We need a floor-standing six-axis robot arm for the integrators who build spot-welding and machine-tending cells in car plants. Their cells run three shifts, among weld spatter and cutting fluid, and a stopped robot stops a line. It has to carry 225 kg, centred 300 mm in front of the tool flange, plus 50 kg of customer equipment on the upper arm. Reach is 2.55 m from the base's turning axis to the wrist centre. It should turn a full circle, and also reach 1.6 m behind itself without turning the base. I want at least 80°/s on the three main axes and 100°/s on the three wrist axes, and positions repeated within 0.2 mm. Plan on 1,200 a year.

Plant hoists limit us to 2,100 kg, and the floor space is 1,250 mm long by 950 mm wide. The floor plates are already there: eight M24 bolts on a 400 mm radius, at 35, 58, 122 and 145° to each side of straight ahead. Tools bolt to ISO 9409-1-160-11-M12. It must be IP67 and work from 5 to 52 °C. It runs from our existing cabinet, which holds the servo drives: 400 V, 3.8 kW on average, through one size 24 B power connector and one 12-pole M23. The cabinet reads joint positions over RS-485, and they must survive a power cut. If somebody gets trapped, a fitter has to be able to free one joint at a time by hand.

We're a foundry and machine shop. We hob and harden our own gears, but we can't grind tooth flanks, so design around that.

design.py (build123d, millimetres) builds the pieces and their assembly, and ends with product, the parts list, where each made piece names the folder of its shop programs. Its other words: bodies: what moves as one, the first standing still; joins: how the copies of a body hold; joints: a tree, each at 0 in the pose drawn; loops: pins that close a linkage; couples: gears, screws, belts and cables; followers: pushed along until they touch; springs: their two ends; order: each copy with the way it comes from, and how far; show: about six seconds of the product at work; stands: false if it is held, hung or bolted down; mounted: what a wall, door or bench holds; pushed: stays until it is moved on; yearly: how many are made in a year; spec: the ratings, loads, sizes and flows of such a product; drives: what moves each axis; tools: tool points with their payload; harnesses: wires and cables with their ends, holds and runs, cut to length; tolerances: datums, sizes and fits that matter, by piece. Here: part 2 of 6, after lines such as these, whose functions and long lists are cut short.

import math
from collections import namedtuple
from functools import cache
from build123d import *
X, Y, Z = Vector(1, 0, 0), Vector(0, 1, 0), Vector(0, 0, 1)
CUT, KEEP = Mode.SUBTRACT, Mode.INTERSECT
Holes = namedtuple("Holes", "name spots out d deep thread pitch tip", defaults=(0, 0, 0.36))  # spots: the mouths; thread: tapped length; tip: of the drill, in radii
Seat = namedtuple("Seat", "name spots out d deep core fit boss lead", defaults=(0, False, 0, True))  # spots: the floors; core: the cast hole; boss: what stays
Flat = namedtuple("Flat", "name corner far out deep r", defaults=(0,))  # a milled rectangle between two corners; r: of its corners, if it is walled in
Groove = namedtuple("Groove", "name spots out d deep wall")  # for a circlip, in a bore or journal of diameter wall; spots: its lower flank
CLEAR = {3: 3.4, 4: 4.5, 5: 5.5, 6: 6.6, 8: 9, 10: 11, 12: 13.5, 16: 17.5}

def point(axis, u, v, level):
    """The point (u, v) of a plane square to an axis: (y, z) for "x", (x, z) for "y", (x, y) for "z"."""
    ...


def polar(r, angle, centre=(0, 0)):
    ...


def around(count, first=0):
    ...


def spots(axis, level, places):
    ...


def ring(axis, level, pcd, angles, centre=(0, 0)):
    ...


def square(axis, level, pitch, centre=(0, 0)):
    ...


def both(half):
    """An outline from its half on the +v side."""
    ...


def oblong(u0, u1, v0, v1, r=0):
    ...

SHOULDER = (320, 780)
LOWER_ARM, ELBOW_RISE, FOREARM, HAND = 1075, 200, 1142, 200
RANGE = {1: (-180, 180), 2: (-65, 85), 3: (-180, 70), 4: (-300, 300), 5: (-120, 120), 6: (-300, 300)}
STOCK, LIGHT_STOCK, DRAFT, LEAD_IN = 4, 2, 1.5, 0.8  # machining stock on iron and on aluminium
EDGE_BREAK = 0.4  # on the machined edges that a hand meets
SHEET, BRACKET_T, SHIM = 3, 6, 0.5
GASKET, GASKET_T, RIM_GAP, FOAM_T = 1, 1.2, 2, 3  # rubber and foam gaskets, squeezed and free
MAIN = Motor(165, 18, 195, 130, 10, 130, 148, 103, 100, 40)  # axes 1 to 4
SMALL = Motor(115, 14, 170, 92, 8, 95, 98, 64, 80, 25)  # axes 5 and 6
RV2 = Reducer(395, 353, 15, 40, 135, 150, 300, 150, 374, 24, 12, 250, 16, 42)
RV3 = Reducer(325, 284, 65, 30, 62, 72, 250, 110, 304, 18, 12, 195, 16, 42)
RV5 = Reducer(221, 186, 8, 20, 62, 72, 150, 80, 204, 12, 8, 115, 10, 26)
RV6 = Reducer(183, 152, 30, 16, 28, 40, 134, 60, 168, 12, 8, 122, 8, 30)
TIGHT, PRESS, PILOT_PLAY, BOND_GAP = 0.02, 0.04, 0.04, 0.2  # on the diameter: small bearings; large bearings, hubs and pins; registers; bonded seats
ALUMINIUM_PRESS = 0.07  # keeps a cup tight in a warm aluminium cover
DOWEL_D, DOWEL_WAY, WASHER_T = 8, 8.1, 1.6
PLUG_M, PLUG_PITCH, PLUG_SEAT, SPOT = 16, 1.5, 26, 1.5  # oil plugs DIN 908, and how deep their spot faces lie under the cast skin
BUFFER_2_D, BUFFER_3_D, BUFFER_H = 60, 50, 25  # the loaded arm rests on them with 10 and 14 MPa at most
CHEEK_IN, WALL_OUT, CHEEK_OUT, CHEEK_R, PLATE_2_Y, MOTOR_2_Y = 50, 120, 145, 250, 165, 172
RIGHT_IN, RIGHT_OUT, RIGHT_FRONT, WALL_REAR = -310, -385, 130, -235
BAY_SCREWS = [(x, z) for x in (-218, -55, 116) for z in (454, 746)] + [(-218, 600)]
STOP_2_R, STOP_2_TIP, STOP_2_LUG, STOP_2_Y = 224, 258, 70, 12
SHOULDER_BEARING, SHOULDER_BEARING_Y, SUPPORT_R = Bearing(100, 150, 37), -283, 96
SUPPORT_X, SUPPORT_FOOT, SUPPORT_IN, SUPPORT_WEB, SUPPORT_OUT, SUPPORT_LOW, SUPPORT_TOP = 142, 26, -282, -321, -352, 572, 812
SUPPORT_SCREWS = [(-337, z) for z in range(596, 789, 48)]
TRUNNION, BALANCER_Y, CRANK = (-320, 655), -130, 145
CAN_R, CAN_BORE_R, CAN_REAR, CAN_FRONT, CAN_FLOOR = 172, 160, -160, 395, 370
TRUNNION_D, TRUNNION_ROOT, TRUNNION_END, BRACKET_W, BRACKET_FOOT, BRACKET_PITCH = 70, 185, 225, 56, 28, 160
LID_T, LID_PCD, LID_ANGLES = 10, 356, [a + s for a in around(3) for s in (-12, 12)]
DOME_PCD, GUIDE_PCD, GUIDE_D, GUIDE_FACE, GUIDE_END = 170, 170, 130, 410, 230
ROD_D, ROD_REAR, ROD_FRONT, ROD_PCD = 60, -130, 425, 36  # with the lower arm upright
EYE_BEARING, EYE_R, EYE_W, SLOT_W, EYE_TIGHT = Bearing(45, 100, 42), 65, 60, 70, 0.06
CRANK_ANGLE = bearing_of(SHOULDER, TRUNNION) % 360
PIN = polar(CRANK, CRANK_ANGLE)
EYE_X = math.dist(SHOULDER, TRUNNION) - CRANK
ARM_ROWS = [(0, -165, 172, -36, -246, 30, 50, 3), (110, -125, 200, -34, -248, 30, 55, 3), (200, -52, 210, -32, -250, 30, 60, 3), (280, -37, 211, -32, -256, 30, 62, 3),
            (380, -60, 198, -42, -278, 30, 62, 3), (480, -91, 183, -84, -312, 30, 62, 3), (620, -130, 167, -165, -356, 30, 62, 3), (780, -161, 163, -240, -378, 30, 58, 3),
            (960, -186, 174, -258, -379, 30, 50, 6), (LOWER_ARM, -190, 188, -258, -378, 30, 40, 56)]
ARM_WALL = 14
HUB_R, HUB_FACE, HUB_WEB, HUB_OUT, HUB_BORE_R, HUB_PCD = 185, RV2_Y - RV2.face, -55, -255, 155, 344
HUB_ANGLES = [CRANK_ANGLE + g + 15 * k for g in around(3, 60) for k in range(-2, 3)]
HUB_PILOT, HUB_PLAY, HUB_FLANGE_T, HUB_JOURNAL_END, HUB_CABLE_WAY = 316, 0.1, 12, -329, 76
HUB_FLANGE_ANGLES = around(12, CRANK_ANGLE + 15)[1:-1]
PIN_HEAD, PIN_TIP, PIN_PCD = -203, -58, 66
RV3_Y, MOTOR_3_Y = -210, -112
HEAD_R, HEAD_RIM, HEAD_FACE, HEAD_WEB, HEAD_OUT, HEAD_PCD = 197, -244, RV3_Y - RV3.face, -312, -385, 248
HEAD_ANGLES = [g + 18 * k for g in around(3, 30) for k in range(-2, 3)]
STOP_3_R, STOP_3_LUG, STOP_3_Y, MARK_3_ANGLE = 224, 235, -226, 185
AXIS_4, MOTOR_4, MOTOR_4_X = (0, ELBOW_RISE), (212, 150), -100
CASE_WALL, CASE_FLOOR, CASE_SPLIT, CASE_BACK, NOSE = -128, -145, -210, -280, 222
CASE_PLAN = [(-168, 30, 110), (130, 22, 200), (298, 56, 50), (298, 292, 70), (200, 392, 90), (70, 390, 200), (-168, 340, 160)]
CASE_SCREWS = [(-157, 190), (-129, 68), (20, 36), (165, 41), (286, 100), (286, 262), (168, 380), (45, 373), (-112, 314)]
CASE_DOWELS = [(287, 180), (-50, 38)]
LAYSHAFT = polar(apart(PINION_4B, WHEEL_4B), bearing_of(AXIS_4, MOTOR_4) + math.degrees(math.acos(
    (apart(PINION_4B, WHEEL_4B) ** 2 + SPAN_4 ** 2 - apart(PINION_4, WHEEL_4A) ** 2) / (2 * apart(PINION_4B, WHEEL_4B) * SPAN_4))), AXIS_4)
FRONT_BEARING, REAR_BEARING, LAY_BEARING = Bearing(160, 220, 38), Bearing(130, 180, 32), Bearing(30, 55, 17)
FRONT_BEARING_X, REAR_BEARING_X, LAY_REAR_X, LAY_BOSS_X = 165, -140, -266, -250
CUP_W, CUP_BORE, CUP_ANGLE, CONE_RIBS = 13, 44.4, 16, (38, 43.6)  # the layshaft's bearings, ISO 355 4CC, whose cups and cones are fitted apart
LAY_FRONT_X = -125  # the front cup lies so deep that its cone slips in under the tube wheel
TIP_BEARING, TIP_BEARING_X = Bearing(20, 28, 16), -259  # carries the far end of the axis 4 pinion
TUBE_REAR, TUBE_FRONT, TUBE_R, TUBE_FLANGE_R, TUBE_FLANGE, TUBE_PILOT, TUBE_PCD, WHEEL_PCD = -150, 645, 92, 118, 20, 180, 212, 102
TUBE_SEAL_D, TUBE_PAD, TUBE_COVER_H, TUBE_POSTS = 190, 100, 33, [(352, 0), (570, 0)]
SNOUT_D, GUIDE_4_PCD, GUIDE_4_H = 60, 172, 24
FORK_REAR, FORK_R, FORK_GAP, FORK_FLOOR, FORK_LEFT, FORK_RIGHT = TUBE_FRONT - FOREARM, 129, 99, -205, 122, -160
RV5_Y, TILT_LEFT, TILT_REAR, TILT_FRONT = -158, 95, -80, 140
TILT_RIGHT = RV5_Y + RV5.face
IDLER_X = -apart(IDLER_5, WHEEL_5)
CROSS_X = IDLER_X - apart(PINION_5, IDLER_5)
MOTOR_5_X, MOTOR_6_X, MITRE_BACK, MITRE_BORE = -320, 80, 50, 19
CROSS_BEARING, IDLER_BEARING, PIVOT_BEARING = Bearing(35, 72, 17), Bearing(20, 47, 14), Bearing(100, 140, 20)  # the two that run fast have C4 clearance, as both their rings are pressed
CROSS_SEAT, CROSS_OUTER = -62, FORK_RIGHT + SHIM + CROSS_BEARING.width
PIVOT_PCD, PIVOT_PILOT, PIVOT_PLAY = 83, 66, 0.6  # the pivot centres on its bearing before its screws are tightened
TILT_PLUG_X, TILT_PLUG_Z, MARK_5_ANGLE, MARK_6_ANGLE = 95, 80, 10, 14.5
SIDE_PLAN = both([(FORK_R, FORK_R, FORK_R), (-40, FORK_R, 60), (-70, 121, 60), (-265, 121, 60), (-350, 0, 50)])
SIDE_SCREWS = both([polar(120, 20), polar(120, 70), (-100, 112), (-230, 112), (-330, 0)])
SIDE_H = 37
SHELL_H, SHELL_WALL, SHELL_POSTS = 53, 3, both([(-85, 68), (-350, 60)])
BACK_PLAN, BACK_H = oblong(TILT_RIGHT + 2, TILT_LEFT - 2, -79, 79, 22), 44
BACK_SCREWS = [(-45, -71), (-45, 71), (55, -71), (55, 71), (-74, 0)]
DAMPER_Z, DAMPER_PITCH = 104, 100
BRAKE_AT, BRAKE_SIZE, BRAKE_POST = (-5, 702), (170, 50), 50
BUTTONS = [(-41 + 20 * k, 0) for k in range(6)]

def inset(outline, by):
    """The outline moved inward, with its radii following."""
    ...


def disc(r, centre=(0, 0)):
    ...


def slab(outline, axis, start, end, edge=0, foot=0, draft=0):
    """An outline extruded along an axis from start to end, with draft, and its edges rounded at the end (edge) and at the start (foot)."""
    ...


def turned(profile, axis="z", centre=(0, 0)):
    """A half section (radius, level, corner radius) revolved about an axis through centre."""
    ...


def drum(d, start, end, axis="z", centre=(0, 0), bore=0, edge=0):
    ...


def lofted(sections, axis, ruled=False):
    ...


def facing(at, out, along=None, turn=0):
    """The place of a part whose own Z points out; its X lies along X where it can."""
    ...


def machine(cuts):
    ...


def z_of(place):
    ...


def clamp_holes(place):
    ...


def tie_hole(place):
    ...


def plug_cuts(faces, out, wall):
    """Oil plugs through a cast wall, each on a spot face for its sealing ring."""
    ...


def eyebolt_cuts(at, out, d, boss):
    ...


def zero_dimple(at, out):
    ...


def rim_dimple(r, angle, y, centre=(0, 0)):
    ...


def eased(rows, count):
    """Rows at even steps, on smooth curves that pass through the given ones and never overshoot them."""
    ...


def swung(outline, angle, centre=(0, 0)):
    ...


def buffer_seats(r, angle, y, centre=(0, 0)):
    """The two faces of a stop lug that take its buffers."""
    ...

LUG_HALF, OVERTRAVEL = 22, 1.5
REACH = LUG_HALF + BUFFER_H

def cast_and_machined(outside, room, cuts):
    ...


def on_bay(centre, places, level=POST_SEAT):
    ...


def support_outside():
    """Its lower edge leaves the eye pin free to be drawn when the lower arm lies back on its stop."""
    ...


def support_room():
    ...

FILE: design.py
SUPPORT_CUTS = [
    Flat("inner face", (SUPPORT_X - 10, SUPPORT_IN, SUPPORT_LOW - 5), (SHOULDER[0] + SUPPORT_R + 5, SUPPORT_IN, SHOULDER[1] + SUPPORT_R + 5), Y, STOCK),
    Seat("bearing bore", spots("y", SUPPORT_WEB - 1, [SHOULDER]), Y, SHOULDER_BEARING.outer + PILOT_PLAY, SUPPORT_IN - SUPPORT_WEB + 1, SHOULDER_BEARING.outer - 12, True),
    Flat("foot", (SUPPORT_X, SUPPORT_OUT - 5, SUPPORT_LOW - 5), (SUPPORT_X, SUPPORT_IN + 5, SUPPORT_TOP + 5), -X, STOCK),
    Holes("screws", spots("x", SUPPORT_X, SUPPORT_SCREWS), -X, CLEAR[16], SUPPORT_FOOT + STOCK + 1),
    Flat("screw face", (SUPPORT_X + SUPPORT_FOOT, SUPPORT_WEB - 2, SUPPORT_LOW - 5), (SUPPORT_X + SUPPORT_FOOT + 24, SUPPORT_WEB - 2, SUPPORT_TOP + 5), -Y, SUPPORT_WEB - 2 - SUPPORT_OUT),
]


def make_shoulder_bracket():
    return cast_and_machined(support_outside(), support_room(), SUPPORT_CUTS)


# ================================================================ lower arm
ELBOW = (0, LOWER_ARM)
BUFFERS_2 = buffer_seats(STOP_2_R, STOP_2_LUG, STOP_2_Y)
BUFFERS_3 = buffer_seats(STOP_3_R, STOP_3_LUG, STOP_3_Y, ELBOW)
PORT = facing(Vector(40, -86, 490), Vector(0, *polar(1, 27)))  # core opening in the inner side
PORT_PITCH, EAR = 74, BALANCER_Y + SLOT_W / 2
ARM_CLAMP = facing(Vector(45, -216, 745), Y, point("y", *polar(1, 10), 0))
ARM_BOSSES = [(Vector(x, -36, 380), Y) for x in (-10, 135)] + [(Vector(x, -330, 500), -Y) for x in (-45, 100)] + [(Vector(x, -384, 820), -Y) for x in (-75, 75)]  # for dress packs


def arm_beam(wall):
    return lofted([(z, [(x0 + wall, y0 - wall, r0 - wall), (x0 + lean + wall, y1 + wall, r0 - wall), (x1 - lean - wall, y1 + wall, r1 - wall), (x1 - wall, y0 - wall, r0 + 8 - wall)])
                   for z, x0, x1, y0, y1, r0, r1, lean in eased(ARM_ROWS, 19)], "z")


@cache
def lower_arm_outside():
    with BuildPart() as part:
        add(arm_beam(0))
        add(turned([(0, HUB_FACE + STOCK), (160, HUB_FACE + STOCK), (160, HUB_FACE - 2), (HUB_R, HUB_FACE - 4, 12), (HUB_R, HUB_OUT - STOCK, 8), (0, HUB_OUT - STOCK)], "y"))
        add(turned([(0, HEAD_RIM), (HEAD_R, HEAD_RIM, 6), (HEAD_R, -285, 40), (138, HEAD_OUT + 2), (136, HEAD_OUT - STOCK), (0, HEAD_OUT - STOCK)], "y", ELBOW))
        add(turned([(0, -42), (56, -42, 12), (56, -243, 10), (0, -243)], "y", PIN))
        add(slab(swung(oblong(190, STOP_2_TIP, -LUG_HALF, LUG_HALF, 4), STOP_2_LUG), "y", -60, STOP_2_Y + BUFFER_2_D / 2))
        add(slab(swung(oblong(198, 251, -LUG_HALF, LUG_HALF, 4), STOP_3_LUG, ELBOW), "y", -290, STOP_3_Y + BUFFER_3_D / 2))
        add(slab(oblong(-352, -290, 925, 990, 10), "x", -170, -208, edge=5, draft=5))  # calibration pad
        add(PORT * drum(96, -20, 0, edge=3))
        add(facing(Vector(44, -127, 566), Vector(0, *polar(1, 31))) * slab(oblong(-64, 64, -11, 11, 8), "z", -12, 0, edge=3))  # strip above the core opening
        add(ARM_CLAMP * slab(oblong(-22, 22, -34, 34, 8), "z", -40, 0))
        add([facing(at, out) * drum(34, -24, 0, edge=3) for at, out in ARM_BOSSES])
    return part.part


@cache
def lower_arm_room():
    with BuildPart() as part:
        add(arm_beam(ARM_WALL))
        add(drum(2 * HEAD_R - 16, -200, -420, "y", ELBOW), mode=CUT)
        add(drum(2 * HUB_R - 12, 0, -300, "y"), mode=CUT)
        add(slab(swung(oblong(160, 290, -60, 60, 20), STOP_2_LUG), "y", -20, -66), mode=CUT)  # the wall is thick under the stop lugs
        add(slab(swung(oblong(170, 285, -70, 55, 20), STOP_3_LUG, ELBOW), "y", -230, -290), mode=CUT)
        add(slab(oblong(-30, 140, -225, -80, 25), "z", 60, 215))  # way from the hub into the beam
        add(turned([(0, HUB_FACE + STOCK), (RV2.pilot / 2 - STOCK, HUB_FACE + STOCK), (RV2.pilot / 2 - STOCK, HUB_WEB - STOCK), (HUB_BORE_R, HUB_WEB - STOCK, 6), (HUB_BORE_R, HUB_OUT - STOCK), (0, HUB_OUT - STOCK)], "y"))
        add(drum(86, HUB_WEB, PIN_HEAD - STOCK, "y", PIN), mode=CUT)
        add(slab(swung([(CRANK - 74, -92, 60), (CRANK - 74, 80, 60), (CRANK - 66, 220), (300, 220), (300, -260), (CRANK + 5, -260)], CRANK_ANGLE), "y", BALANCER_Y - SLOT_W / 2, BALANCER_Y + SLOT_W / 2))
        add(turned([(0, HEAD_RIM + 1), (170, HEAD_RIM + 1), (168, HEAD_FACE + STOCK, 5), (RV3.pilot / 2 - STOCK, HEAD_FACE + STOCK), (RV3.pilot / 2 - STOCK, HEAD_WEB - STOCK),
                    (115, HEAD_WEB - STOCK, 4), (116, HEAD_OUT - STOCK), (0, HEAD_OUT - STOCK)], "y", ELBOW))
        add(PORT * drum(96, -24, 0), mode=CUT)
        add(PORT * drum(56, -45, 1))
        add(slab(oblong(-98, -18, 590, 745, 36), "y", -130, -262))  # the harness comes out here
        add([ARM_CLAMP * drum(70, -45, 0), *(facing(at, out) * drum(30, -34, 0) for at, out in ARM_BOSSES)], mode=CUT)
    return part.part


LOWER_ARM_CUTS = [
    Seat("axis 2 face", [Y * HUB_FACE], Y, 326, STOCK, RV2.pilot - 14),
    Seat("axis 2 pilot", [Y * (HUB_FACE - 8)], Y, RV2.pilot, 8, RV2.pilot - 2 * STOCK, True),
    Seat("axis 3 face", spots("y", HEAD_FACE, [ELBOW]), Y, 292, STOCK, RV3.pilot - 14),
    Seat("axis 3 pilot", spots("y", HEAD_FACE - 8, [ELBOW]), Y, RV3.pilot, 8, RV3.pilot - 2 * STOCK, True),
    Seat("hub flange face", [Y * HUB_OUT], -Y, 2 * HUB_R + 4, STOCK, 2 * HUB_BORE_R - 6),
    Seat("hub flange pilot", [Y * (HUB_OUT + 7)], -Y, HUB_PILOT, 7, 2 * HUB_BORE_R, True),
    Seat("axis 2 screw seats", ring("y", HUB_WEB, RV2.out_pcd, HUB_ANGLES), -Y, 26, STOCK + 1),
    Seat("eye pin head seat", spots("y", PIN_HEAD, [PIN]), -Y, 84, PIN_HEAD - HUB_OUT),
    Seat("eye pin bore, outer ear", spots("y", BALANCER_Y - SLOT_W / 2 + 1, [PIN]), -Y, EYE_BEARING.bore, BALANCER_Y - SLOT_W / 2 + 1 - PIN_HEAD, 0, True),
    Seat("eye pin way", spots("y", EAR - 1, [PIN]), Y, EYE_BEARING.bore - 0.6, HUB_FACE - EAR + 1),
    Seat("eye pin bore, inner ear", spots("y", PIN_TIP + 2, [PIN]), -Y, EYE_BEARING.bore, PIN_TIP + 3 - EAR, EYE_BEARING.bore - 0.6, True, lead=False),
    Seat("head cover face", spots("y", HEAD_OUT, [ELBOW]), -Y, 284, STOCK, 226),
    Seat("axis 3 screw seats", ring("y", HEAD_WEB, RV3.out_pcd, HEAD_ANGLES, ELBOW), -Y, 26, STOCK + 1),
    Holes("axis 2 screws", ring("y", HUB_FACE, RV2.out_pcd, HUB_ANGLES), Y, CLEAR[16], HUB_FACE - HUB_WEB + 1),
    Holes("axis 3 screws", ring("y", HEAD_FACE, RV3.out_pcd, HEAD_ANGLES, ELBOW), Y, CLEAR[16], HEAD_FACE - HEAD_WEB + 1),
    Holes("eye pin screws", ring("y", PIN_HEAD, PIN_PCD, around(3), PIN), -Y, 8, 24, 19),
    Holes("hub flange screws", ring("y", HUB_OUT, HUB_PCD, HUB_FLANGE_ANGLES), -Y, 10, 26, 21),
    Holes("head cover screws", ring("y", HEAD_OUT, HEAD_PCD, around(4, 45), ELBOW), -Y, 6, 18, 14),
    clamp_holes(ARM_CLAMP),
    *[Holes("dress pack thread", [at], out, 12, 25, 19) for at, out in ARM_BOSSES],
    Holes("port cover screws", [(PORT * Pos(s * PORT_PITCH / 2, 0)).position for s in (1, -1)], z_of(PORT), 6, 15, 12),
    *[Holes("buffer thread", [at], out, 8, 18, 14) for at, out in BUFFERS_2 + BUFFERS_3],
    Holes("calibration pin, reamed", spots("x", -208, [(-321, 942), (-321, 973)]), -X, DOWEL_D, 14),
    rim_dimple(STOP_2_TIP, STOP_2_LUG, CHEEK_IN - 16),
    rim_dimple(HEAD_R, MARK_3_ANGLE, HEAD_RIM - 10, ELBOW),
]


def make_lower_arm():
    return cast_and_machined(lower_arm_outside(), lower_arm_room(), LOWER_ARM_CUTS)


HUB_LIP, HUB_RIM = HUB_OUT + 5, HUB_OUT - HUB_FLANGE_T
HUB_GROOVE = Groove("circlip groove", [Y * (SHOULDER_BEARING_Y - SHOULDER_BEARING.width)], -Y, 96.5, 3.15, SHOULDER_BEARING.bore)  # DIN 471


@cache
def hub_flange_outside():
    r, end = SHOULDER_BEARING.bore / 2 + STOCK, HUB_JOURNAL_END - STOCK
    with BuildPart() as part:
        add(turned([(0, HUB_LIP), (HUB_R - 1, HUB_LIP), (HUB_R - 1.5, HUB_RIM - SPOT, 1.5), (150, HUB_RIM - SPOT), (r + 12, SHOULDER_BEARING_Y + 5, 6), (r + 2, SHOULDER_BEARING_Y - 1, 6), (r, end), (0, end)], "y"))
        add(slab(swung(oblong(CRANK - 45, 2 * HUB_R, -45, 45, 44), CRANK_ANGLE), "y", HUB_LIP, SHOULDER_BEARING_Y, draft=-DRAFT), mode=CUT)  # lets the eye pin out
    return part.part


@cache
def hub_flange_room():
    """The harness enters the lower arm here, so both mouths are rounded."""
    r, end = HUB_CABLE_WAY / 2, HUB_JOURNAL_END - STOCK
    return turned([(0, HUB_LIP), (148, HUB_LIP), (142, HUB_OUT - 1, 4), (r, HUB_OUT - 5, 20), (r, end + 14, 12), (r + 6, end), (0, end)], "y")


HUB_FLANGE_CUTS = [
    Seat("hub face", [Y * HUB_OUT], Y, 2 * HUB_R + 6, HUB_LIP - HUB_OUT, 0, True, HUB_PILOT - HUB_PLAY),
    Holes("screws", ring("y", HUB_OUT, HUB_PCD, HUB_FLANGE_ANGLES), Y, CLEAR[10], HUB_FLANGE_T + 3),
    Seat("journal end", [Y * HUB_JOURNAL_END], -Y, SHOULDER_BEARING.bore + 14, STOCK, HUB_CABLE_WAY),
    Seat("journal", [Y * SHOULDER_BEARING_Y], -Y, SHOULDER_BEARING.bore + 46, SHOULDER_BEARING_Y - HUB_JOURNAL_END, 0, True, SHOULDER_BEARING.bore + PRESS),
    HUB_GROOVE,
    Seat("screw seats", ring("y", HUB_RIM, HUB_PCD, HUB_FLANGE_ANGLES), -Y, 18, SPOT + 1),
]


def make_hub_flange():
    return cast_and_machined(hub_flange_outside(), hub_flange_room(), HUB_FLANGE_CUTS)


# ================================================================ elbow housing
STOPS_3 = (STOP_3_LUG + RANGE[3][1] + OVERTRAVEL, STOP_3_LUG + RANGE[3][0] - OVERTRAVEL)
RING_CLAMP_ANGLE, GUIDE_PLATE_ANGLE, GUIDE_PLATE_Y = 240, 283, -118
RING_CLAMP = facing(point("y", *polar(196, RING_CLAMP_ANGLE), -170), point("y", *polar(1, RING_CLAMP_ANGLE), 0), point("y", *polar(1, RING_CLAMP_ANGLE - 90), 0))
CASE_CLAMP = facing(Vector(-175, -10, 14), -Z, Y)
GUIDE_PLATE_SCREWS = [(155, -30), (155, 30)]
ELBOW_EYE = Vector(0, -10, 330)


@cache
def elbow_outside():
    low, high = swung([(150, REACH), (246, REACH, 6)], STOPS_3[0]), swung([(246, -REACH, 6), (150, -REACH)], STOPS_3[1])
    with BuildPart() as part:
        add(turned([(0, RV3_Y - STOCK), (192, RV3_Y - STOCK), (190, -160, 24), (150, MOTOR_3_Y - 8, 20), (122, MOTOR_3_Y - 4), (120, MOTOR_3_Y + STOCK), (0, MOTOR_3_Y + STOCK)], "y"))
        add(slab([*low, (*polar(250, -22), 200), (*polar(250, 20), 200), *high], "y", -190, HEAD_RIM + 4))
        add(slab([(-160, 92, 20), (118, 92, 50), (118, 312, 50), (-130, 312, 50), (-160, 190, 100)], "x", CASE_WALL - 10, 160, edge=18))
        add(turned([(0, 112), (100, 112), (127, 140, 20), (127, NOSE + STOCK, 4), (0, NOSE + STOCK)], "x", AXIS_4))
        add(slab(CASE_PLAN, "x", CASE_SPLIT - STOCK, CASE_WALL, edge=14, draft=DRAFT))
        add(slab(oblong(MOTOR_4[0] - 84, MOTOR_4[0] + 81, MOTOR_4[1] - 82, MOTOR_4[1] + 84, 18), "x", CASE_FLOOR - 10, MOTOR_4_X + STOCK))
        add(drum(94, CASE_FLOOR, CASE_WALL + 12, "x", LAYSHAFT, edge=5))
        for x in (-80, 75):
            add(slab(oblong(x - 32, x + 32, -100, 80, 14), "z", 290, 334, edge=5, draft=4))  # pads for 50 kg of equipment
        add(Pos(ELBOW_EYE) * drum(42, -30, STOCK, edge=4))  # takes a lifting eye
        add(slab(oblong(168, 210, 228, 300, 8), "y", -40, -128, edge=4))  # pad for a dress pack
        add(RING_CLAMP * slab(oblong(-20, 20, -30, 30, 6), "z", -30, 0))
        add(CASE_CLAMP * slab(oblong(-20, 20, -30, 30, 6), "z", -20, 0))
        add(slab(swung(oblong(138, 174, -46, 46, 10), GUIDE_PLATE_ANGLE), "y", -160, GUIDE_PLATE_Y))
    return part.part


@cache
def elbow_room():
    with BuildPart() as part:
        add(slab(inset(CASE_PLAN, 22), "x", CASE_SPLIT - STOCK, CASE_FLOOR - STOCK, edge=3))
        add(turned([(0, CASE_FLOOR - 10), (83, CASE_FLOOR - 10), (83, 110), (103, 140), (103, FRONT_BEARING_X + STOCK), (106, FRONT_BEARING_X + STOCK), (106, NOSE + STOCK), (0, NOSE + STOCK)], "x", AXIS_4))
        add(slab([(-108, 106, 20), (104, 106, 38), (104, 298, 38), (-118, 298, 38), (-144, 195, 30), (-130, 150, 30)], "x", CASE_WALL + 2, 128, 12, 12) - drum(214, CASE_FLOOR, -100, "x", AXIS_4))
        add(Pos(ELBOW_EYE) * drum(42, -20, -45, edge=6), mode=CUT)
        add(drum(110, CASE_FLOOR - 10, MOTOR_4_X + STOCK, "x", MOTOR_4))
        add(turned([(0, RV3_Y - 40), (174, RV3_Y - 40), (174, RV3_Y - STOCK), (RV3.body_d / 2 - STOCK, RV3_Y - STOCK), (RV3.body_d / 2 - STOCK, RV3_Y + RV3.back + 3), (40, RV3_Y + RV3.back + 3), (40, MOTOR_3_Y + STOCK), (0, MOTOR_3_Y + STOCK)], "y"))
    return part.part


ELBOW_CUTS = [
    Seat("reducer face", [Y * RV3_Y], -Y, 344, STOCK, RV3.body_d - 14),
    Seat("reducer bore", [Y * (RV3_Y + RV3.back + 2)], -Y, RV3.body_d, RV3.back + 2, RV3.body_d - 2 * STOCK, True),
    Flat("motor 3 face", (-93, MOTOR_3_Y, -126), (124, MOTOR_3_Y, 88), Y, STOCK, 31.5),
    Seat("motor 3 spigot", [Y * (MOTOR_3_Y - 6)], Y, MAIN.spigot, 6, 80, True),
    Holes("reducer screws", ring("y", RV3_Y, RV3.case_pcd, around(RV3.case_n)), -Y, 12, 29, 24),
    Holes("motor 3 screws", square("y", MOTOR_3_Y, MAIN.pitch), Y, 10, 25, 20),
    Holes("oil plugs", spots("y", MOTOR_3_Y, [(0, -102), (102, 0)]), Y, PLUG_M, 32, 32, PLUG_PITCH),
    *map(clamp_holes, (RING_CLAMP, CASE_CLAMP)),
    Holes("guide plate screws", spots("y", GUIDE_PLATE_Y, swung(GUIDE_PLATE_SCREWS, GUIDE_PLATE_ANGLE)), Y, 6, 16, 12),
    Flat("cover face", (CASE_SPLIT, -185, -5), (CASE_SPLIT, 315, 410), -X, STOCK),
    Seat("rear bearing face", spots("x", CASE_FLOOR, [AXIS_4]), -X, 200, STOCK, 160),
    Seat("rear bearing seat", spots("x", REAR_BEARING_X + REAR_BEARING.width, [AXIS_4]), -X, REAR_BEARING.outer - PRESS, REAR_BEARING_X + REAR_BEARING.width - CASE_FLOOR, 166, True),
    Seat("layshaft bearing face", spots("x", LAY_FRONT_X - CUP_W, [LAYSHAFT]), -X, LAY_BEARING.outer + 15, LAY_FRONT_X - CUP_W - CASE_FLOOR + STOCK),
    Seat("layshaft bearing seat", spots("x", LAY_FRONT_X, [LAYSHAFT]), -X, LAY_BEARING.outer - PRESS, CUP_W, 0, True),
    Seat("layshaft relief", spots("x", LAY_FRONT_X + 2, [LAYSHAFT]), -X, 48, 2),
    Holes("cover screws", spots("x", CASE_SPLIT, CASE_SCREWS), -X, 8, 24, 19),
    Holes("cover dowels, reamed", spots("x", CASE_SPLIT, CASE_DOWELS), -X, DOWEL_D, 14),
    Seat("nose face", spots("x", NOSE, [AXIS_4]), X, 258, STOCK, 206),
    Seat("front bearing seat", spots("x", FRONT_BEARING_X, [AXIS_4]), X, FRONT_BEARING.outer - PRESS, NOSE - FRONT_BEARING_X, 204, True),
    Flat("motor 4 face", (MOTOR_4_X, MOTOR_4[0] - 85, MOTOR_4[1] - 96), (MOTOR_4_X, MOTOR_4[0] + 96, MOTOR_4[1] + 96), X, STOCK, 31.5),
    Seat("motor 4 spigot", spots("x", MOTOR_4_X - 6, [MOTOR_4]), X, MAIN.spigot, 6, 110, True),
    Holes("motor 4 screws", square("x", MOTOR_4_X, MAIN.pitch, MOTOR_4), X, 10, 25, 20),
    Holes("equipment threads", spots("z", 334, [(x, y) for x in (-80, 75) for y in (-70, 50)]), Z, 12, 25, 19),
    *eyebolt_cuts(ELBOW_EYE, Z, 16, 42),
    Holes("dress pack threads", spots("y", -128, [(189, 262), (189, 286)]), -Y, 8, 19, 15),
    rim_dimple(192, MARK_3_ANGLE, RV3_Y + 4),
    zero_dimple(Vector(NOSE - 8, 0, ELBOW_RISE + 127), Z),
]


def make_elbow_housing():
    return cast_and_machined(elbow_outside(), elbow_room(), ELBOW_CUTS)


# ================================================================ arm tube (on axis 4, X from axis 3)
TUBE_PLAN = oblong(322, 602, -42, 42, 26)
TUBE_TIE = facing(Vector(530, -17, 0), Y)  # on the axis, 840 from the guide bush
TUBE_SHOULDER = FRONT_BEARING_X + FRONT_BEARING.width
REAR_JOURNAL, FRONT_JOURNAL = ((b.bore + PRESS) / 2 for b in (REAR_BEARING, FRONT_BEARING))
TUBE_TAIL = [(REAR_JOURNAL - 1, TUBE_REAR), (REAR_JOURNAL, TUBE_REAR + 1), (REAR_JOURNAL, -106), (74, -106), (74, 150), (FRONT_JOURNAL - 1, 161), (FRONT_JOURNAL, 162), (FRONT_JOURNAL, TUBE_SHOULDER),
             (TUBE_SEAL_D / 2 - 3, TUBE_SHOULDER), (TUBE_SEAL_D / 2, TUBE_SHOULDER + 3), (TUBE_SEAL_D / 2, 230), (103, 230), (110, 237)]
TUBE_HEAD = [(TUBE_PILOT / 2 - 1, TUBE_FRONT + 5), ((TUBE_PILOT - PILOT_PLAY) / 2, TUBE_FRONT + 4), ((TUBE_PILOT - PILOT_PLAY) / 2, TUBE_FRONT), (TUBE_FLANGE_R - 1, TUBE_FRONT), (TUBE_FLANGE_R, TUBE_FRONT - 1),
             (TUBE_FLANGE_R, TUBE_FRONT - TUBE_FLANGE - 6), (128, TUBE_FRONT - TUBE_FLANGE - 6)]
TUBE_COLLAR, WRIST_ANGLES = 96, [s * a for a in range(35, 146, 22) for s in (1, -1)]


@cache
def tube_outside():
    with BuildPart() as part:
        add(turned([(0, TUBE_REAR - STOCK - 2), (69, TUBE_REAR - STOCK + 2), (69, -112), (77, -110), (77, 140), (84, 155), (84, 197), (99, 199), (99, 224), (104, 226), (103, 240), (TUBE_R, 320, 200), (TUBE_R, 590, 60), (TUBE_COLLAR, 620),
                    (TUBE_FLANGE_R + STOCK, 622), (TUBE_FLANGE_R + STOCK, TUBE_FRONT + 2), (94, TUBE_FRONT + STOCK), (94, TUBE_FRONT + 7), (0, TUBE_FRONT + 14)], "x"))
        add(slab(inset(TUBE_PLAN, -5), "y", 60, TUBE_PAD, draft=3))
        add(slab(oblong(330, 550, -42, 42, 14), "y", -60, -98, edge=4, draft=3))
        add([slab(recess, "y", -98, -95, draft=20) for recess in (oblong(344, 458, -27, 27, 10), disc(26, (506, 0)))], mode=CUT)
    return part.part

@cache
def tube_room():
    with BuildPart() as part:
        add(turned([(0, TUBE_REAR - 60), (36, TUBE_REAR - 60), (36, -112, 20), (60, -70, 20), (60, 215, 30), (79, 270, 30), (79, TUBE_FRONT + 70), (0, TUBE_FRONT + 70)], "x"))
        add(slab(oblong(385, 556, -28, 28, 20), "y", 50, TUBE_PAD + 30, draft=2))
        add(TUBE_TIE * turned([(0, -69), (22, -69), (16, 0), (0, 0)]), mode=CUT)
    return part.part


TUBE_CUTS = [
    Holes("wheel screws", ring("x", TUBE_REAR, WHEEL_PCD, around(12, 15)), -X, 10, 26, 21),
    Holes("wrist screws", ring("x", TUBE_FRONT, TUBE_PCD, WRIST_ANGLES), X, CLEAR[10], TUBE_FLANGE + 1),
    Holes("wrist dowel, reamed", ring("x", TUBE_FRONT, TUBE_PCD, [90]), X, DOWEL_WAY, 14),
    Holes("cover posts", spots("y", TUBE_PAD, TUBE_POSTS), Y, 6, 15, 12),
    tie_hole(TUBE_TIE),
    zero_dimple(Vector(NOSE + 14, 0, 103), Z),
]


def make_arm_tube():
    back = TUBE_FRONT - TUBE_FLANGE
    with BuildPart() as part:
        add(tube_outside())
        add(tube_room(), mode=CUT)
        add(turned([(0, TUBE_REAR), *TUBE_TAIL, (110, TUBE_REAR - 10), (0, TUBE_REAR - 10)], "x"), mode=CUT)
        add(turned([(0, TUBE_HEAD[0][1]), *TUBE_HEAD, (128, TUBE_FRONT + 15), (0, TUBE_FRONT + 15)], "x"), mode=CUT)
        add(turned([(TUBE_COLLAR, back - 6), (130, back - 6), (130, back + EDGE_BREAK), (TUBE_FLANGE_R, back + EDGE_BREAK), (TUBE_FLANGE_R - EDGE_BREAK, back), (TUBE_COLLAR, back)], "x"), mode=CUT)
        machine(TUBE_CUTS)
    return part.part


# ================================================================ wrist fork and tilt housing
PIVOT_CORE = 122
FORK_TIES, COIL_POST = [facing(at, Y) for at in spots("y", FORK_LEFT, [(-290, 0), (-130, 84)])], 25  # the second stands on a post, so that the turns of the cable coil lie apart


@cache
def fork_outside():
    with BuildPart() as part:
        add(drum(2 * TUBE_FLANGE_R, FORK_REAR - STOCK, FORK_REAR + 24, "x"))
        add(lofted([(FORK_REAR + 20, oblong(-115, 115, -115, 115, 112)), (-400, oblong(-134, 118, -117, 117, 80)), (-262, oblong(FORK_RIGHT + 3, 119, -119, 119, 36))], "x"))
        add(slab(oblong(-410, -300, -44, 44, 10), "y", -100, -148, edge=3))  # pad behind the gear cover
        add(slab(SIDE_PLAN, "y", FORK_RIGHT - STOCK, FORK_LEFT + STOCK))
        add(slab(both([(-200, 119.5), (-397, 115, 90), (FORK_REAR + 1, 47, 34)]), "y", 30, FORK_LEFT + STOCK))
        add(slab([(FORK_FLOOR, -FORK_GAP, 25), (200, -FORK_GAP), (200, FORK_GAP), (FORK_FLOOR, FORK_GAP, 25)], "z", -150, 150), mode=CUT)
    return part.part


@cache
def fork_room():
    with BuildPart() as part:
        add(drum(168, FORK_REAR - STOCK, MOTOR_5_X - STOCK, "x"))
        add(lofted([(-460, oblong(-101, 101, -101, 101, 92)), (MOTOR_5_X - STOCK, oblong(-128, 104, -104, 104, 50))], "x"))
        add(drum(SMALL.spigot - 2 * STOCK, MOTOR_5_X - 10, -280, "x"))
        add(slab(oblong(-57, 104, -104, 104, 25), "x", -296, FORK_FLOOR - 14, 8, 8))
        add(drum(64, -50, FORK_RIGHT - STOCK, "y", (CROSS_X, 0)))
        for s in (1, -1):  # pockets beside the gear train
            add(slab([(-296, s * 52, 5), (-258, s * 102, 12), (FORK_FLOOR - 16, s * 102, 10), (FORK_FLOOR - 16, s * 52, 10)], "y", FORK_RIGHT - STOCK, -45))
            add(slab([(-230, s * 102, 5), (-84, s * 102, 6), (-126, s * 32, 10), (-206, s * 32, 10), (-230, s * 56, 5)], "y", FORK_RIGHT - STOCK, -FORK_GAP - 16))
        add(slab(oblong(-462, -345, -22, 22, 20), "y", 70, FORK_LEFT + STOCK))  # cable window
        add(drum(RV5.body_d - 2 * STOCK, -FORK_GAP, FORK_RIGHT - STOCK, "y"))
        add(drum(PIVOT_CORE, FORK_GAP, FORK_LEFT + STOCK, "y"))
    return part.part


FORK_CUTS = [
    Seat("tube face", [X * FORK_REAR], -X, 2 * TUBE_FLANGE_R + 4, STOCK, 162),
    Seat("tube pilot", [X * (FORK_REAR + 6)], -X, TUBE_PILOT, 6, 168, True),
    Seat("motor 5 face", [X * MOTOR_5_X], -X, 160, STOCK, 80),
    Seat("motor 5 spigot", [X * (MOTOR_5_X + 6)], -X, SMALL.spigot, 6, SMALL.spigot - 2 * STOCK, True),
    Holes("wrist screws", ring("x", FORK_REAR, TUBE_PCD, WRIST_ANGLES), -X, 10, 28, 23),
    Holes("wrist dowel, reamed", ring("x", FORK_REAR, TUBE_PCD, [90]), -X, DOWEL_D, 14),
    Holes("motor 5 screws", square("x", MOTOR_5_X, SMALL.pitch), -X, 8, 18, 15),
    Flat("gear cover face", (-365, FORK_RIGHT, -145), (145, FORK_RIGHT, 145), -Y, STOCK),
    Seat("reducer flange seat", [Y * (RV5_Y + RV5.flange)], -Y, RV5.flange_d + 1, RV5_Y + RV5.flange - FORK_RIGHT, RV5.body_d - 2 * STOCK),
    Seat("reducer bore", [Y * (1 - FORK_GAP)], -Y, RV5.body_d, 1 - FORK_GAP - RV5_Y - RV5.flange, RV5.body_d - 2 * STOCK, True),
    Seat("cross shaft bore", [Vector(CROSS_X, CROSS_SEAT)], -Y, CROSS_BEARING.outer - TIGHT, CROSS_SEAT - FORK_RIGHT, 64, True),
    Seat("mitre gear way", [Vector(CROSS_X, -56)], -Y, 66, 6, 64),
    Holes("bearing retainers", ring("y", FORK_RIGHT, 85, around(3), (CROSS_X, 0)), -Y, 6, 17, 13),
    Holes("idler pin, reamed", [Vector(IDLER_X, FORK_RIGHT)], -Y, 20, 36),
    Holes("reducer screws", ring("y", RV5_Y + RV5.flange, RV5.case_pcd, around(RV5.case_n)), -Y, 8, 22, 18),
    Holes("gear cover screws", spots("y", FORK_RIGHT, SIDE_SCREWS), -Y, 6, 17, 13),
    Flat("cable cover face", (FORK_REAR - 10, FORK_LEFT, -145), (145, FORK_LEFT, 145), Y, STOCK),
    Seat("pivot bearing seat", [Y * (FORK_LEFT - PIVOT_BEARING.width)], Y, PIVOT_BEARING.outer - TIGHT, PIVOT_BEARING.width, PIVOT_CORE, True),
    Seat("pivot way", [Y * (FORK_GAP - 1)], Y, PIVOT_BEARING.outer - 10, FORK_LEFT - PIVOT_BEARING.width - FORK_GAP + 1, PIVOT_CORE),
    Holes("cover posts", spots("y", FORK_LEFT, SHELL_POSTS), Y, 6, 15, 12),
    *map(tie_hole, FORK_TIES),
    rim_dimple(FORK_R, MARK_5_ANGLE, FORK_GAP + 8),
    Holes("damper screws", spots("x", FORK_FLOOR, [(y * DAMPER_PITCH / 2, z * (DAMPER_Z + 5)) for z in (1, -1) for y in (1, -1)]), X, 6, 13, 10),
]


def make_wrist_fork():
    return cast_and_machined(fork_outside(), fork_room(), FORK_CUTS)


@cache
def tilt_outside():
    with BuildPart() as part:
        add(slab(BACK_PLAN, "x", TILT_REAR - STOCK, 108, edge=12))
        add(turned([(0, 84), (82, 84), (95, 100, 10), (95, TILT_FRONT + STOCK), (0, TILT_FRONT + STOCK)], "x"))
        add(drum(152, -40, TILT_RIGHT - STOCK, "y"))
        add(drum(112, 60, TILT_LEFT + STOCK, "y"))
    return part.part


@cache
def tilt_room():
    with BuildPart() as part:
        add(slab(oblong(-62, 82, -63, 63, 14), "x", TILT_REAR - STOCK, MOTOR_6_X + 2))
        add(slab(oblong(-58, 58, -58, 58, 30), "x", MOTOR_6_X - STOCK, MOTOR_6_X + 2), mode=CUT)
        add(drum(SMALL.spigot - 2 * STOCK, 60, 120, "x"))
        add(drum(RV6.body_d - 2 * STOCK, TILT_FRONT - RV6.back - 3, TILT_FRONT + STOCK, "x"))
        add(drum(PIVOT_PILOT - 2 * STOCK, 70, TILT_LEFT + STOCK, "y"))
    return part.part


TILT_CUTS = [
    Seat("reducer 6 face", [X * TILT_FRONT], X, 196, STOCK, RV6.body_d - 14),
    Seat("reducer 6 bore", [X * (TILT_FRONT - RV6.back - 2)], X, RV6.body_d, RV6.back + 2, RV6.body_d - 2 * STOCK, True),
    Holes("reducer 6 screws", ring("x", TILT_FRONT, RV6.case_pcd, around(RV6.case_n)), X, 8, 21, 17),
    Flat("rear face", (TILT_REAR, -100, -95), (TILT_REAR, 110, 95), -X, STOCK),
    Flat("motor 6 face", (MOTOR_6_X, -60, -60), (MOTOR_6_X, 60, 60), -X, STOCK, 31.5),
    Seat("motor 6 spigot", [X * (MOTOR_6_X + 6)], -X, SMALL.spigot, 6, SMALL.spigot - 2 * STOCK, True, lead=False),
    Holes("motor 6 screws", square("x", MOTOR_6_X, SMALL.pitch), -X, 8, 18, 15),
    Holes("rear cover screws", spots("x", TILT_REAR, BACK_SCREWS), -X, 5, 14, 11),
    Seat("reducer 5 face", [Y * TILT_RIGHT], -Y, 158, STOCK),
    Seat("reducer 5 pilot", [Y * (TILT_RIGHT + 7)], -Y, RV5.pilot, 7, 0, True),
    Holes("reducer 5 screws", ring("y", TILT_RIGHT, RV5.out_pcd, around(12, 15)), -Y, 10, 28, 28),
    Seat("pivot face", [Y * TILT_LEFT], Y, 118, STOCK, PIVOT_PILOT - 14),
    Seat("pivot pilot", [Y * 81], Y, PIVOT_PILOT, TILT_LEFT - 81, PIVOT_PILOT - 2 * STOCK, True),
    Holes("pivot screws", ring("y", TILT_LEFT, PIVOT_PCD, around(6)), Y, 6, 14, 14),
    *[Seat("oil plug seat", [Vector(TILT_PLUG_X, 0, s * TILT_PLUG_Z)], Z * s, 23, 16) for s in (1, -1)],
    *[Holes("oil plugs", [Vector(TILT_PLUG_X, 0, s * TILT_PLUG_Z)], Z * s, PLUG_M, 40, 12, PLUG_PITCH) for s in (1, -1)],
    zero_dimple(point("x", *polar(95, MARK_6_ANGLE), TILT_FRONT - 5), point("x", *polar(1, MARK_6_ANGLE), 0)),  # for axes 5 and 6
]


def make_tilt_housing():
    return cast_and_machined(tilt_outside(), tilt_room(), TILT_CUTS)


# ================================================================ balancer castings
LID_PLAN = [(*polar(r, a + s), k) for a in around(3) for r, s, k in ((203, -17, 60), (203, 17, 60), (194, 60, 190))]
CAN_EYE = Vector(90, 0, CAN_R + 22)


@cache
def can_outside():
    with BuildPart() as part:
        add(turned([(0, CAN_REAR), (CAN_R, CAN_REAR), (CAN_R, CAN_FRONT - 6, 20), (104, CAN_FRONT - 3), (102, CAN_FRONT + STOCK - 1), (0, CAN_FRONT + STOCK + 1)], "x"))
        add(slab(LID_PLAN, "x", CAN_REAR - STOCK, CAN_REAR + 58, edge=8, draft=DRAFT))
        for s in (1, -1):
            add(turned([(0, s * 140), (80, s * 140), (52, s * (TRUNNION_ROOT + STOCK)), (40, s * (TRUNNION_ROOT + STOCK)), (39, s * (TRUNNION_END + STOCK)), (0, s * (TRUNNION_END + STOCK))], "y"))
        add(Pos(CAN_EYE) * drum(42, -44, STOCK, edge=5))  # takes a lifting eye
    return part.part


@cache
def can_room():
    with BuildPart() as part:
        add(turned([(0, CAN_REAR - 70), (CAN_BORE_R, CAN_REAR - 70), (CAN_BORE_R, 325, 20), (157, 340), (157, CAN_FLOOR, 2), (GUIDE_D / 2 - STOCK, CAN_FLOOR), (GUIDE_D / 2 - STOCK, CAN_FRONT + 70), (0, CAN_FRONT + 70)], "x"))
        add([turned([(0, s * 150), (44, s * 150), (22, s * 178), (18, s * 210, 8), (0, s * 210)], "y") for s in (1, -1)])  # the trunnions are cored from inside
    return part.part


CAN_CUTS = [
    Seat("lid face", [X * CAN_REAR], -X, 412, STOCK, 2 * CAN_BORE_R - 6),
    Holes("lid screws", ring("x", CAN_REAR, LID_PCD, LID_ANGLES), -X, 12, 29, 24),
    Seat("guide face", [X * CAN_FRONT], X, 214, STOCK + 1, GUIDE_D - 14),
    Seat("guide bore", [X * (CAN_FLOOR - 1)], X, GUIDE_D, CAN_FRONT - CAN_FLOOR + 1, GUIDE_D - 2 * STOCK, True),
    Holes("guide screws", ring("x", CAN_FRONT, GUIDE_PCD, around(6, 30)), X, 10, 21, 17.5),
    *[cut for s in (1, -1) for cut in (Seat("trunnion end", [Y * s * TRUNNION_END], Y * s, 86, STOCK),
                                       Seat("trunnion", [Y * s * TRUNNION_ROOT], Y * s, 116, TRUNNION_END - TRUNNION_ROOT, 0, True, TRUNNION_D - 0.06))],
    *eyebolt_cuts(CAN_EYE, Z, 12, 42),
]


def make_balancer_housing():
    return cast_and_machined(can_outside(), can_room(), CAN_CUTS)


BRACKET_REACH = WALL_REAR - TRUNNION[0]


@cache
def bracket_outside():
    foot = BRACKET_REACH - BRACKET_FOOT - STOCK
    with BuildPart() as part:
        add(slab(both([(BRACKET_REACH + STOCK, 101), (foot, 101, 8), (foot, 62, 6), (-60, 58, 55)]), "z", -STOCK, BRACKET_W - 4, edge=4, draft=DRAFT))
        add(turned([(0, 40), (42, 40), (40, BRACKET_W, 3), (0, BRACKET_W)]))
    return part.part


BRACKET_HOLES = [(s * BRACKET_PITCH / 2, BRACKET_W / 2) for s in (1, -1)]
BRACKET_CUTS = [
    Flat("inner face", (-75, -115, 0), (105, 115, 0), -Z, STOCK),
    Seat("bush seat", [Z * 42], -Z, TRUNNION_D + 5, 42, 0, True),
    Holes("puller hole", [Z * 42], -Z, 12, 15),
    Flat("foot", (BRACKET_REACH, -115, -15), (BRACKET_REACH, 115, 70), X, STOCK),
    Holes("screws", spots("x", BRACKET_REACH, BRACKET_HOLES), X, CLEAR[16], BRACKET_FOOT + STOCK + 1),
    Seat("screw seats", spots("x", BRACKET_REACH - BRACKET_FOOT, BRACKET_HOLES), -X, 26, STOCK + 1),
]


def make_trunnion_bracket():
    with BuildPart() as part:
        add(bracket_outside())
        machine(BRACKET_CUTS)
    return part.part


EYE_COLLAR, EYE_THREAD, EYE_SHANK = ROD_FRONT - EYE_X, 36, 56
EYE_TURNED = [(EYE_THREAD / 2 - 2, EYE_COLLAR - EYE_SHANK), (EYE_THREAD / 2, EYE_COLLAR - EYE_SHANK + 2), (EYE_THREAD / 2, EYE_COLLAR), (34, EYE_COLLAR)]


@cache
def eye_outside():
    with BuildPart() as part:
        add(turned([(0, -EYE_W / 2 - STOCK), (EYE_R - 2, -EYE_W / 2 - STOCK), (EYE_R, 0), (EYE_R - 2, EYE_W / 2 + STOCK), (0, EYE_W / 2 + STOCK)], "y"))
        add(turned([(0, -50), (27, -50), (27, EYE_COLLAR - 3), (22, EYE_COLLAR - 5), (21, EYE_COLLAR - EYE_SHANK - 3), (0, EYE_COLLAR - EYE_SHANK - STOCK)], "x"))
    return part.part


EYE_GROOVE = Groove("circlip groove", [-Y * EYE_BEARING.width / 2], -Y, 103.5, 3.15, EYE_BEARING.outer)  # DIN 472
EYE_CORE, NIPPLE_WAY = 90, point("y", *polar(1, 45), 0)  # the nipple feeds the groove of the bearing's outer ring, where the eye bends least
EYE_CUTS = [
    *[Seat("side", [Y * s * EYE_W / 2], Y * s, 2 * EYE_R + 4, STOCK, 80) for s in (1, -1)],
    Seat("bearing seat", [Y * EYE_BEARING.width / 2], -Y, EYE_BEARING.outer - EYE_TIGHT, (EYE_W + EYE_BEARING.width) / 2, EYE_CORE, True),
    EYE_GROOVE,
    Holes("grease nipple", [NIPPLE_WAY * EYE_R], NIPPLE_WAY, 6, 17, 8),
]


def make_rod_eye():
    with BuildPart() as part:
        add(eye_outside())
        add(drum(EYE_CORE, -40, 40, "y"), mode=CUT)
        add(turned([(0, EYE_TURNED[0][1]), *EYE_TURNED, (34, -170), (0, -170)], "x"), mode=CUT)
        add(drum(40, EYE_COLLAR - 5, EYE_COLLAR, "x", bore=EYE_THREAD - 3), mode=CUT)  # thread relief
        machine(EYE_CUTS)
    return part.part


# ================================================================ cast covers
# The gear cover carries bearings, so it sits metal to metal, on flange sealant
SIDE_RIM, BACK_RIM, BAY_RIM = FORK_RIGHT - GASKET, TILT_REAR - GASKET, RIGHT_OUT
SIDE_BOSS = SIDE_RIM - SIDE_H - 3
CASE_PLUGS, SIDE_PLUGS, PLATE_PLUGS = [(120, 322), (215, 102)], [(-190, 65), (-190, -65)], [polar(148, a) for a in (90, 300)]


@cache
def gear_cover_outside():
    with BuildPart() as part:
        add(slab(CASE_PLAN, "x", CASE_SPLIT + LIGHT_STOCK, CASE_SPLIT - 16, edge=3, draft=2))
        add(slab(inset(CASE_PLAN, 5), "x", CASE_SPLIT - 15, CASE_BACK, edge=12, draft=28))
        add(slab(disc(36, LAYSHAFT), "x", CASE_BACK, CASE_BACK + 1.5, draft=30), mode=CUT)  # sunk round
    return part.part


@cache
def gear_cover_room():
    with BuildPart() as part:
        add(slab(inset(CASE_PLAN, 21), "x", CASE_SPLIT + LIGHT_STOCK, CASE_BACK + 8, draft=2))
        add(slab(inset(CASE_PLAN, 5), "x", CASE_SPLIT + LIGHT_STOCK, CASE_BACK + 8, draft=28), mode=KEEP)
        for r, top, centre in ((42, LAY_BOSS_X + LIGHT_STOCK, LAYSHAFT), (24, TIP_BEARING_X + TIP_BEARING.width, MOTOR_4), *((15, CASE_BACK + 12, plug) for plug in CASE_PLUGS)):
            add(turned([(0, -275), (r + 2, -275), (r, top), (0, top)], "x", centre), mode=CUT)
        add(turned([(0, -275), (102, -275), (98, -264), (0, -264)], "x", AXIS_4), mode=CUT)
    return part.part


GEAR_COVER_CUTS = [
    Flat("rim", (CASE_SPLIT, -185, 5), (CASE_SPLIT, 315, 410), X, LIGHT_STOCK),
    Seat("layshaft bearing face", spots("x", LAY_BOSS_X, [LAYSHAFT]), X, 90, LIGHT_STOCK),
    Seat("layshaft bearing seat", spots("x", LAY_REAR_X - SHIM, [LAYSHAFT]), X, LAY_BEARING.outer - ALUMINIUM_PRESS, LAY_BOSS_X - LAY_REAR_X + SHIM, 0, True),
    Seat("layshaft relief", spots("x", LAY_REAR_X - 2, [LAYSHAFT]), X, 48, 2),
    Seat("pinion bearing seat", spots("x", TIP_BEARING_X, [MOTOR_4]), X, TIP_BEARING.outer - PRESS, TIP_BEARING.width, 0, True),
    Seat("pinion relief", spots("x", TIP_BEARING_X - 4, [MOTOR_4]), X, TIP_BEARING.bore + 3, 4),
    Holes("screws", spots("x", CASE_SPLIT, CASE_SCREWS), X, CLEAR[8], 40),
    Holes("dowels, reamed", spots("x", CASE_SPLIT, CASE_DOWELS), X, DOWEL_WAY, 11),
    Seat("seal seat", spots("x", CASE_BACK + 9, [AXIS_4]), -X, 80, 9, 0, True),
    Seat("cable tube way", spots("x", -263, [AXIS_4]), -X, SNOUT_D + 4, 8),
    Seat("screw seats", spots("x", CASE_SPLIT - 14, CASE_SCREWS), -X, 15, 36),
    Holes("guide screws", ring("x", CASE_BACK, GUIDE_4_PCD, around(3, 90), AXIS_4), -X, 6, 13, 10),
    *plug_cuts(spots("x", CASE_BACK, CASE_PLUGS), -X, 12),
]


def make_gear_cover():
    return cast_and_machined(gear_cover_outside(), gear_cover_room(), GEAR_COVER_CUTS)


@cache
def side_cover_outside():
    with BuildPart() as part:
        add(slab(SIDE_PLAN, "y", SIDE_RIM + LIGHT_STOCK, SIDE_RIM - 10, draft=2))
        add(slab(inset(SIDE_PLAN, 2), "y", SIDE_RIM - 10, SIDE_RIM - SIDE_H, edge=10, draft=32))
        add([slab(boss, "y", SIDE_RIM - SIDE_H, SIDE_BOSS, draft=30) for boss in (disc(68), *(disc(18, plug) for plug in SIDE_PLUGS))])
    return part.part


@cache
def side_cover_room():
    return slab(inset(SIDE_PLAN, 16), "y", SIDE_RIM + LIGHT_STOCK, SIDE_RIM - SIDE_H + 7, edge=4, draft=12)


SIDE_COVER_CUTS = [
    Flat("rim", (-365, SIDE_RIM, -145), (145, SIDE_RIM, 145), Y, LIGHT_STOCK),
    Holes("screws", spots("y", SIDE_RIM, SIDE_SCREWS), Y, CLEAR[6], 30),
    Seat("screw seats", spots("y", SIDE_RIM - 9, SIDE_SCREWS), -Y, 12, 26),
    *plug_cuts(spots("y", SIDE_BOSS, SIDE_PLUGS), -Y, 10),
]


def make_wrist_gear_cover():
    return cast_and_machined(side_cover_outside(), side_cover_room(), SIDE_COVER_CUTS)


@cache
def back_cover_outside():
    with BuildPart() as part:
        add(slab(BACK_PLAN, "x", BACK_RIM + LIGHT_STOCK, BACK_RIM - 7, draft=2))
        add(slab(oblong(-67, 88, -66, 66, 16), "x", BACK_RIM - 6, BACK_RIM - BACK_H, edge=10, draft=3))
    return part.part


@cache
def back_cover_room():
    return slab(oblong(-62, 83, -61, 61, 11), "x", BACK_RIM + LIGHT_STOCK, BACK_RIM - BACK_H + 5, edge=5, draft=3)


BACK_COVER_CUTS = [Flat("rim", (BACK_RIM, -100, -95), (BACK_RIM, 110, 95), X, LIGHT_STOCK), Holes("screws", spots("x", BACK_RIM, BACK_SCREWS), X, CLEAR[5], 8)]


def make_tilt_cover():
    return cast_and_machined(back_cover_outside(), back_cover_room(), BACK_COVER_CUTS)


BAY_PLAN = oblong(-227, 128, 445, 755, 12)
BAY_BULGE = [(-180, 738, 24), (-140, 610, 60), (-75, 545, 40), (104, 545, 24), (104, 738, 24)]
BAY_FLANGE, BAY_H, BOOT_D, BOOT_H = 8, 21, 12, 3  # a boot stands 1.4 clear of its button
WELL_D, WELL_DEEP, BUTTON_H = 18, 10, 20  # each brake button lies in a well of its own, where only a fingertip reaches it
WELL_FLOOR = BAY_RIM - BAY_H + WELL_DEEP
REBATE_X, REBATE_Z, REBATE_R = (-205, 110), (459, 741), 10  # the cover sits metal to metal, and squeezes closed-cell foam in a rebate inside its screws


@cache
def bay_cover_outside():
    with BuildPart() as part:
        add(slab(BAY_PLAN, "y", BAY_RIM + LIGHT_STOCK, BAY_RIM - BAY_FLANGE, edge=2, draft=2))
        add(slab(BAY_BULGE, "y", BAY_RIM - BAY_FLANGE, BAY_RIM - BAY_H, edge=4, draft=35))
        for centre, level in (((0, 657), BAY_H), ((70, 657), BAY_H), ((-193, 690), BAY_FLANGE)):
            add(slab(disc(18, centre), "y", BAY_RIM - level, BAY_RIM - level + 1, draft=30), mode=CUT)  # sunk rounds
    return part.part


@cache
def bay_cover_room():
    (first, _), (last, _), (x, z) = BUTTONS[0], BUTTONS[-1], BRAKE_AT
    with BuildPart() as part:
        add(slab(inset(BAY_BULGE, 3), "y", BAY_RIM + LIGHT_STOCK, BAY_RIM - BAY_H + 6, draft=30))
        add(slab(oblong(x + first - 14, x + last + 14, z - 14, z + 14, 10), "y", BAY_RIM - BAY_H + 5, WELL_FLOOR + 6, draft=5), mode=CUT)
    return part.part


BAY_COVER_CUTS = [
    Flat("rim", (-240, BAY_RIM, 430), (140, BAY_RIM, 770), Y, LIGHT_STOCK),
    Flat("gasket rebate", *spots("y", BAY_RIM - RIM_GAP, zip(REBATE_X, REBATE_Z)), Y, RIM_GAP, REBATE_R),
    Holes("screws", spots("y", BAY_RIM, BAY_SCREWS), Y, CLEAR[6], BAY_FLANGE + 1),
    Seat("button wells", on_bay(BRAKE_AT, BUTTONS, WELL_FLOOR), -Y, WELL_D, WELL_DEEP),
    Holes("buttons", on_bay(BRAKE_AT, BUTTONS, WELL_FLOOR), -Y, BOOT_D, 7),
]


def make_board_cover():
    return cast_and_machined(bay_cover_outside(), bay_cover_room(), BAY_COVER_CUTS)


GUARD_PLAN = [(150, 470, 20), (215, 440, 30), (392, 600, 50), (408, 868, 90), (250, 868, 90), (150, 812, 20)]
GUARD_FLOOR, GUARD_TAB = -397, 17
GUARD_CLAMP = facing(Vector(SHOULDER[0], GUARD_FLOOR + 14, 640), Y, Z)
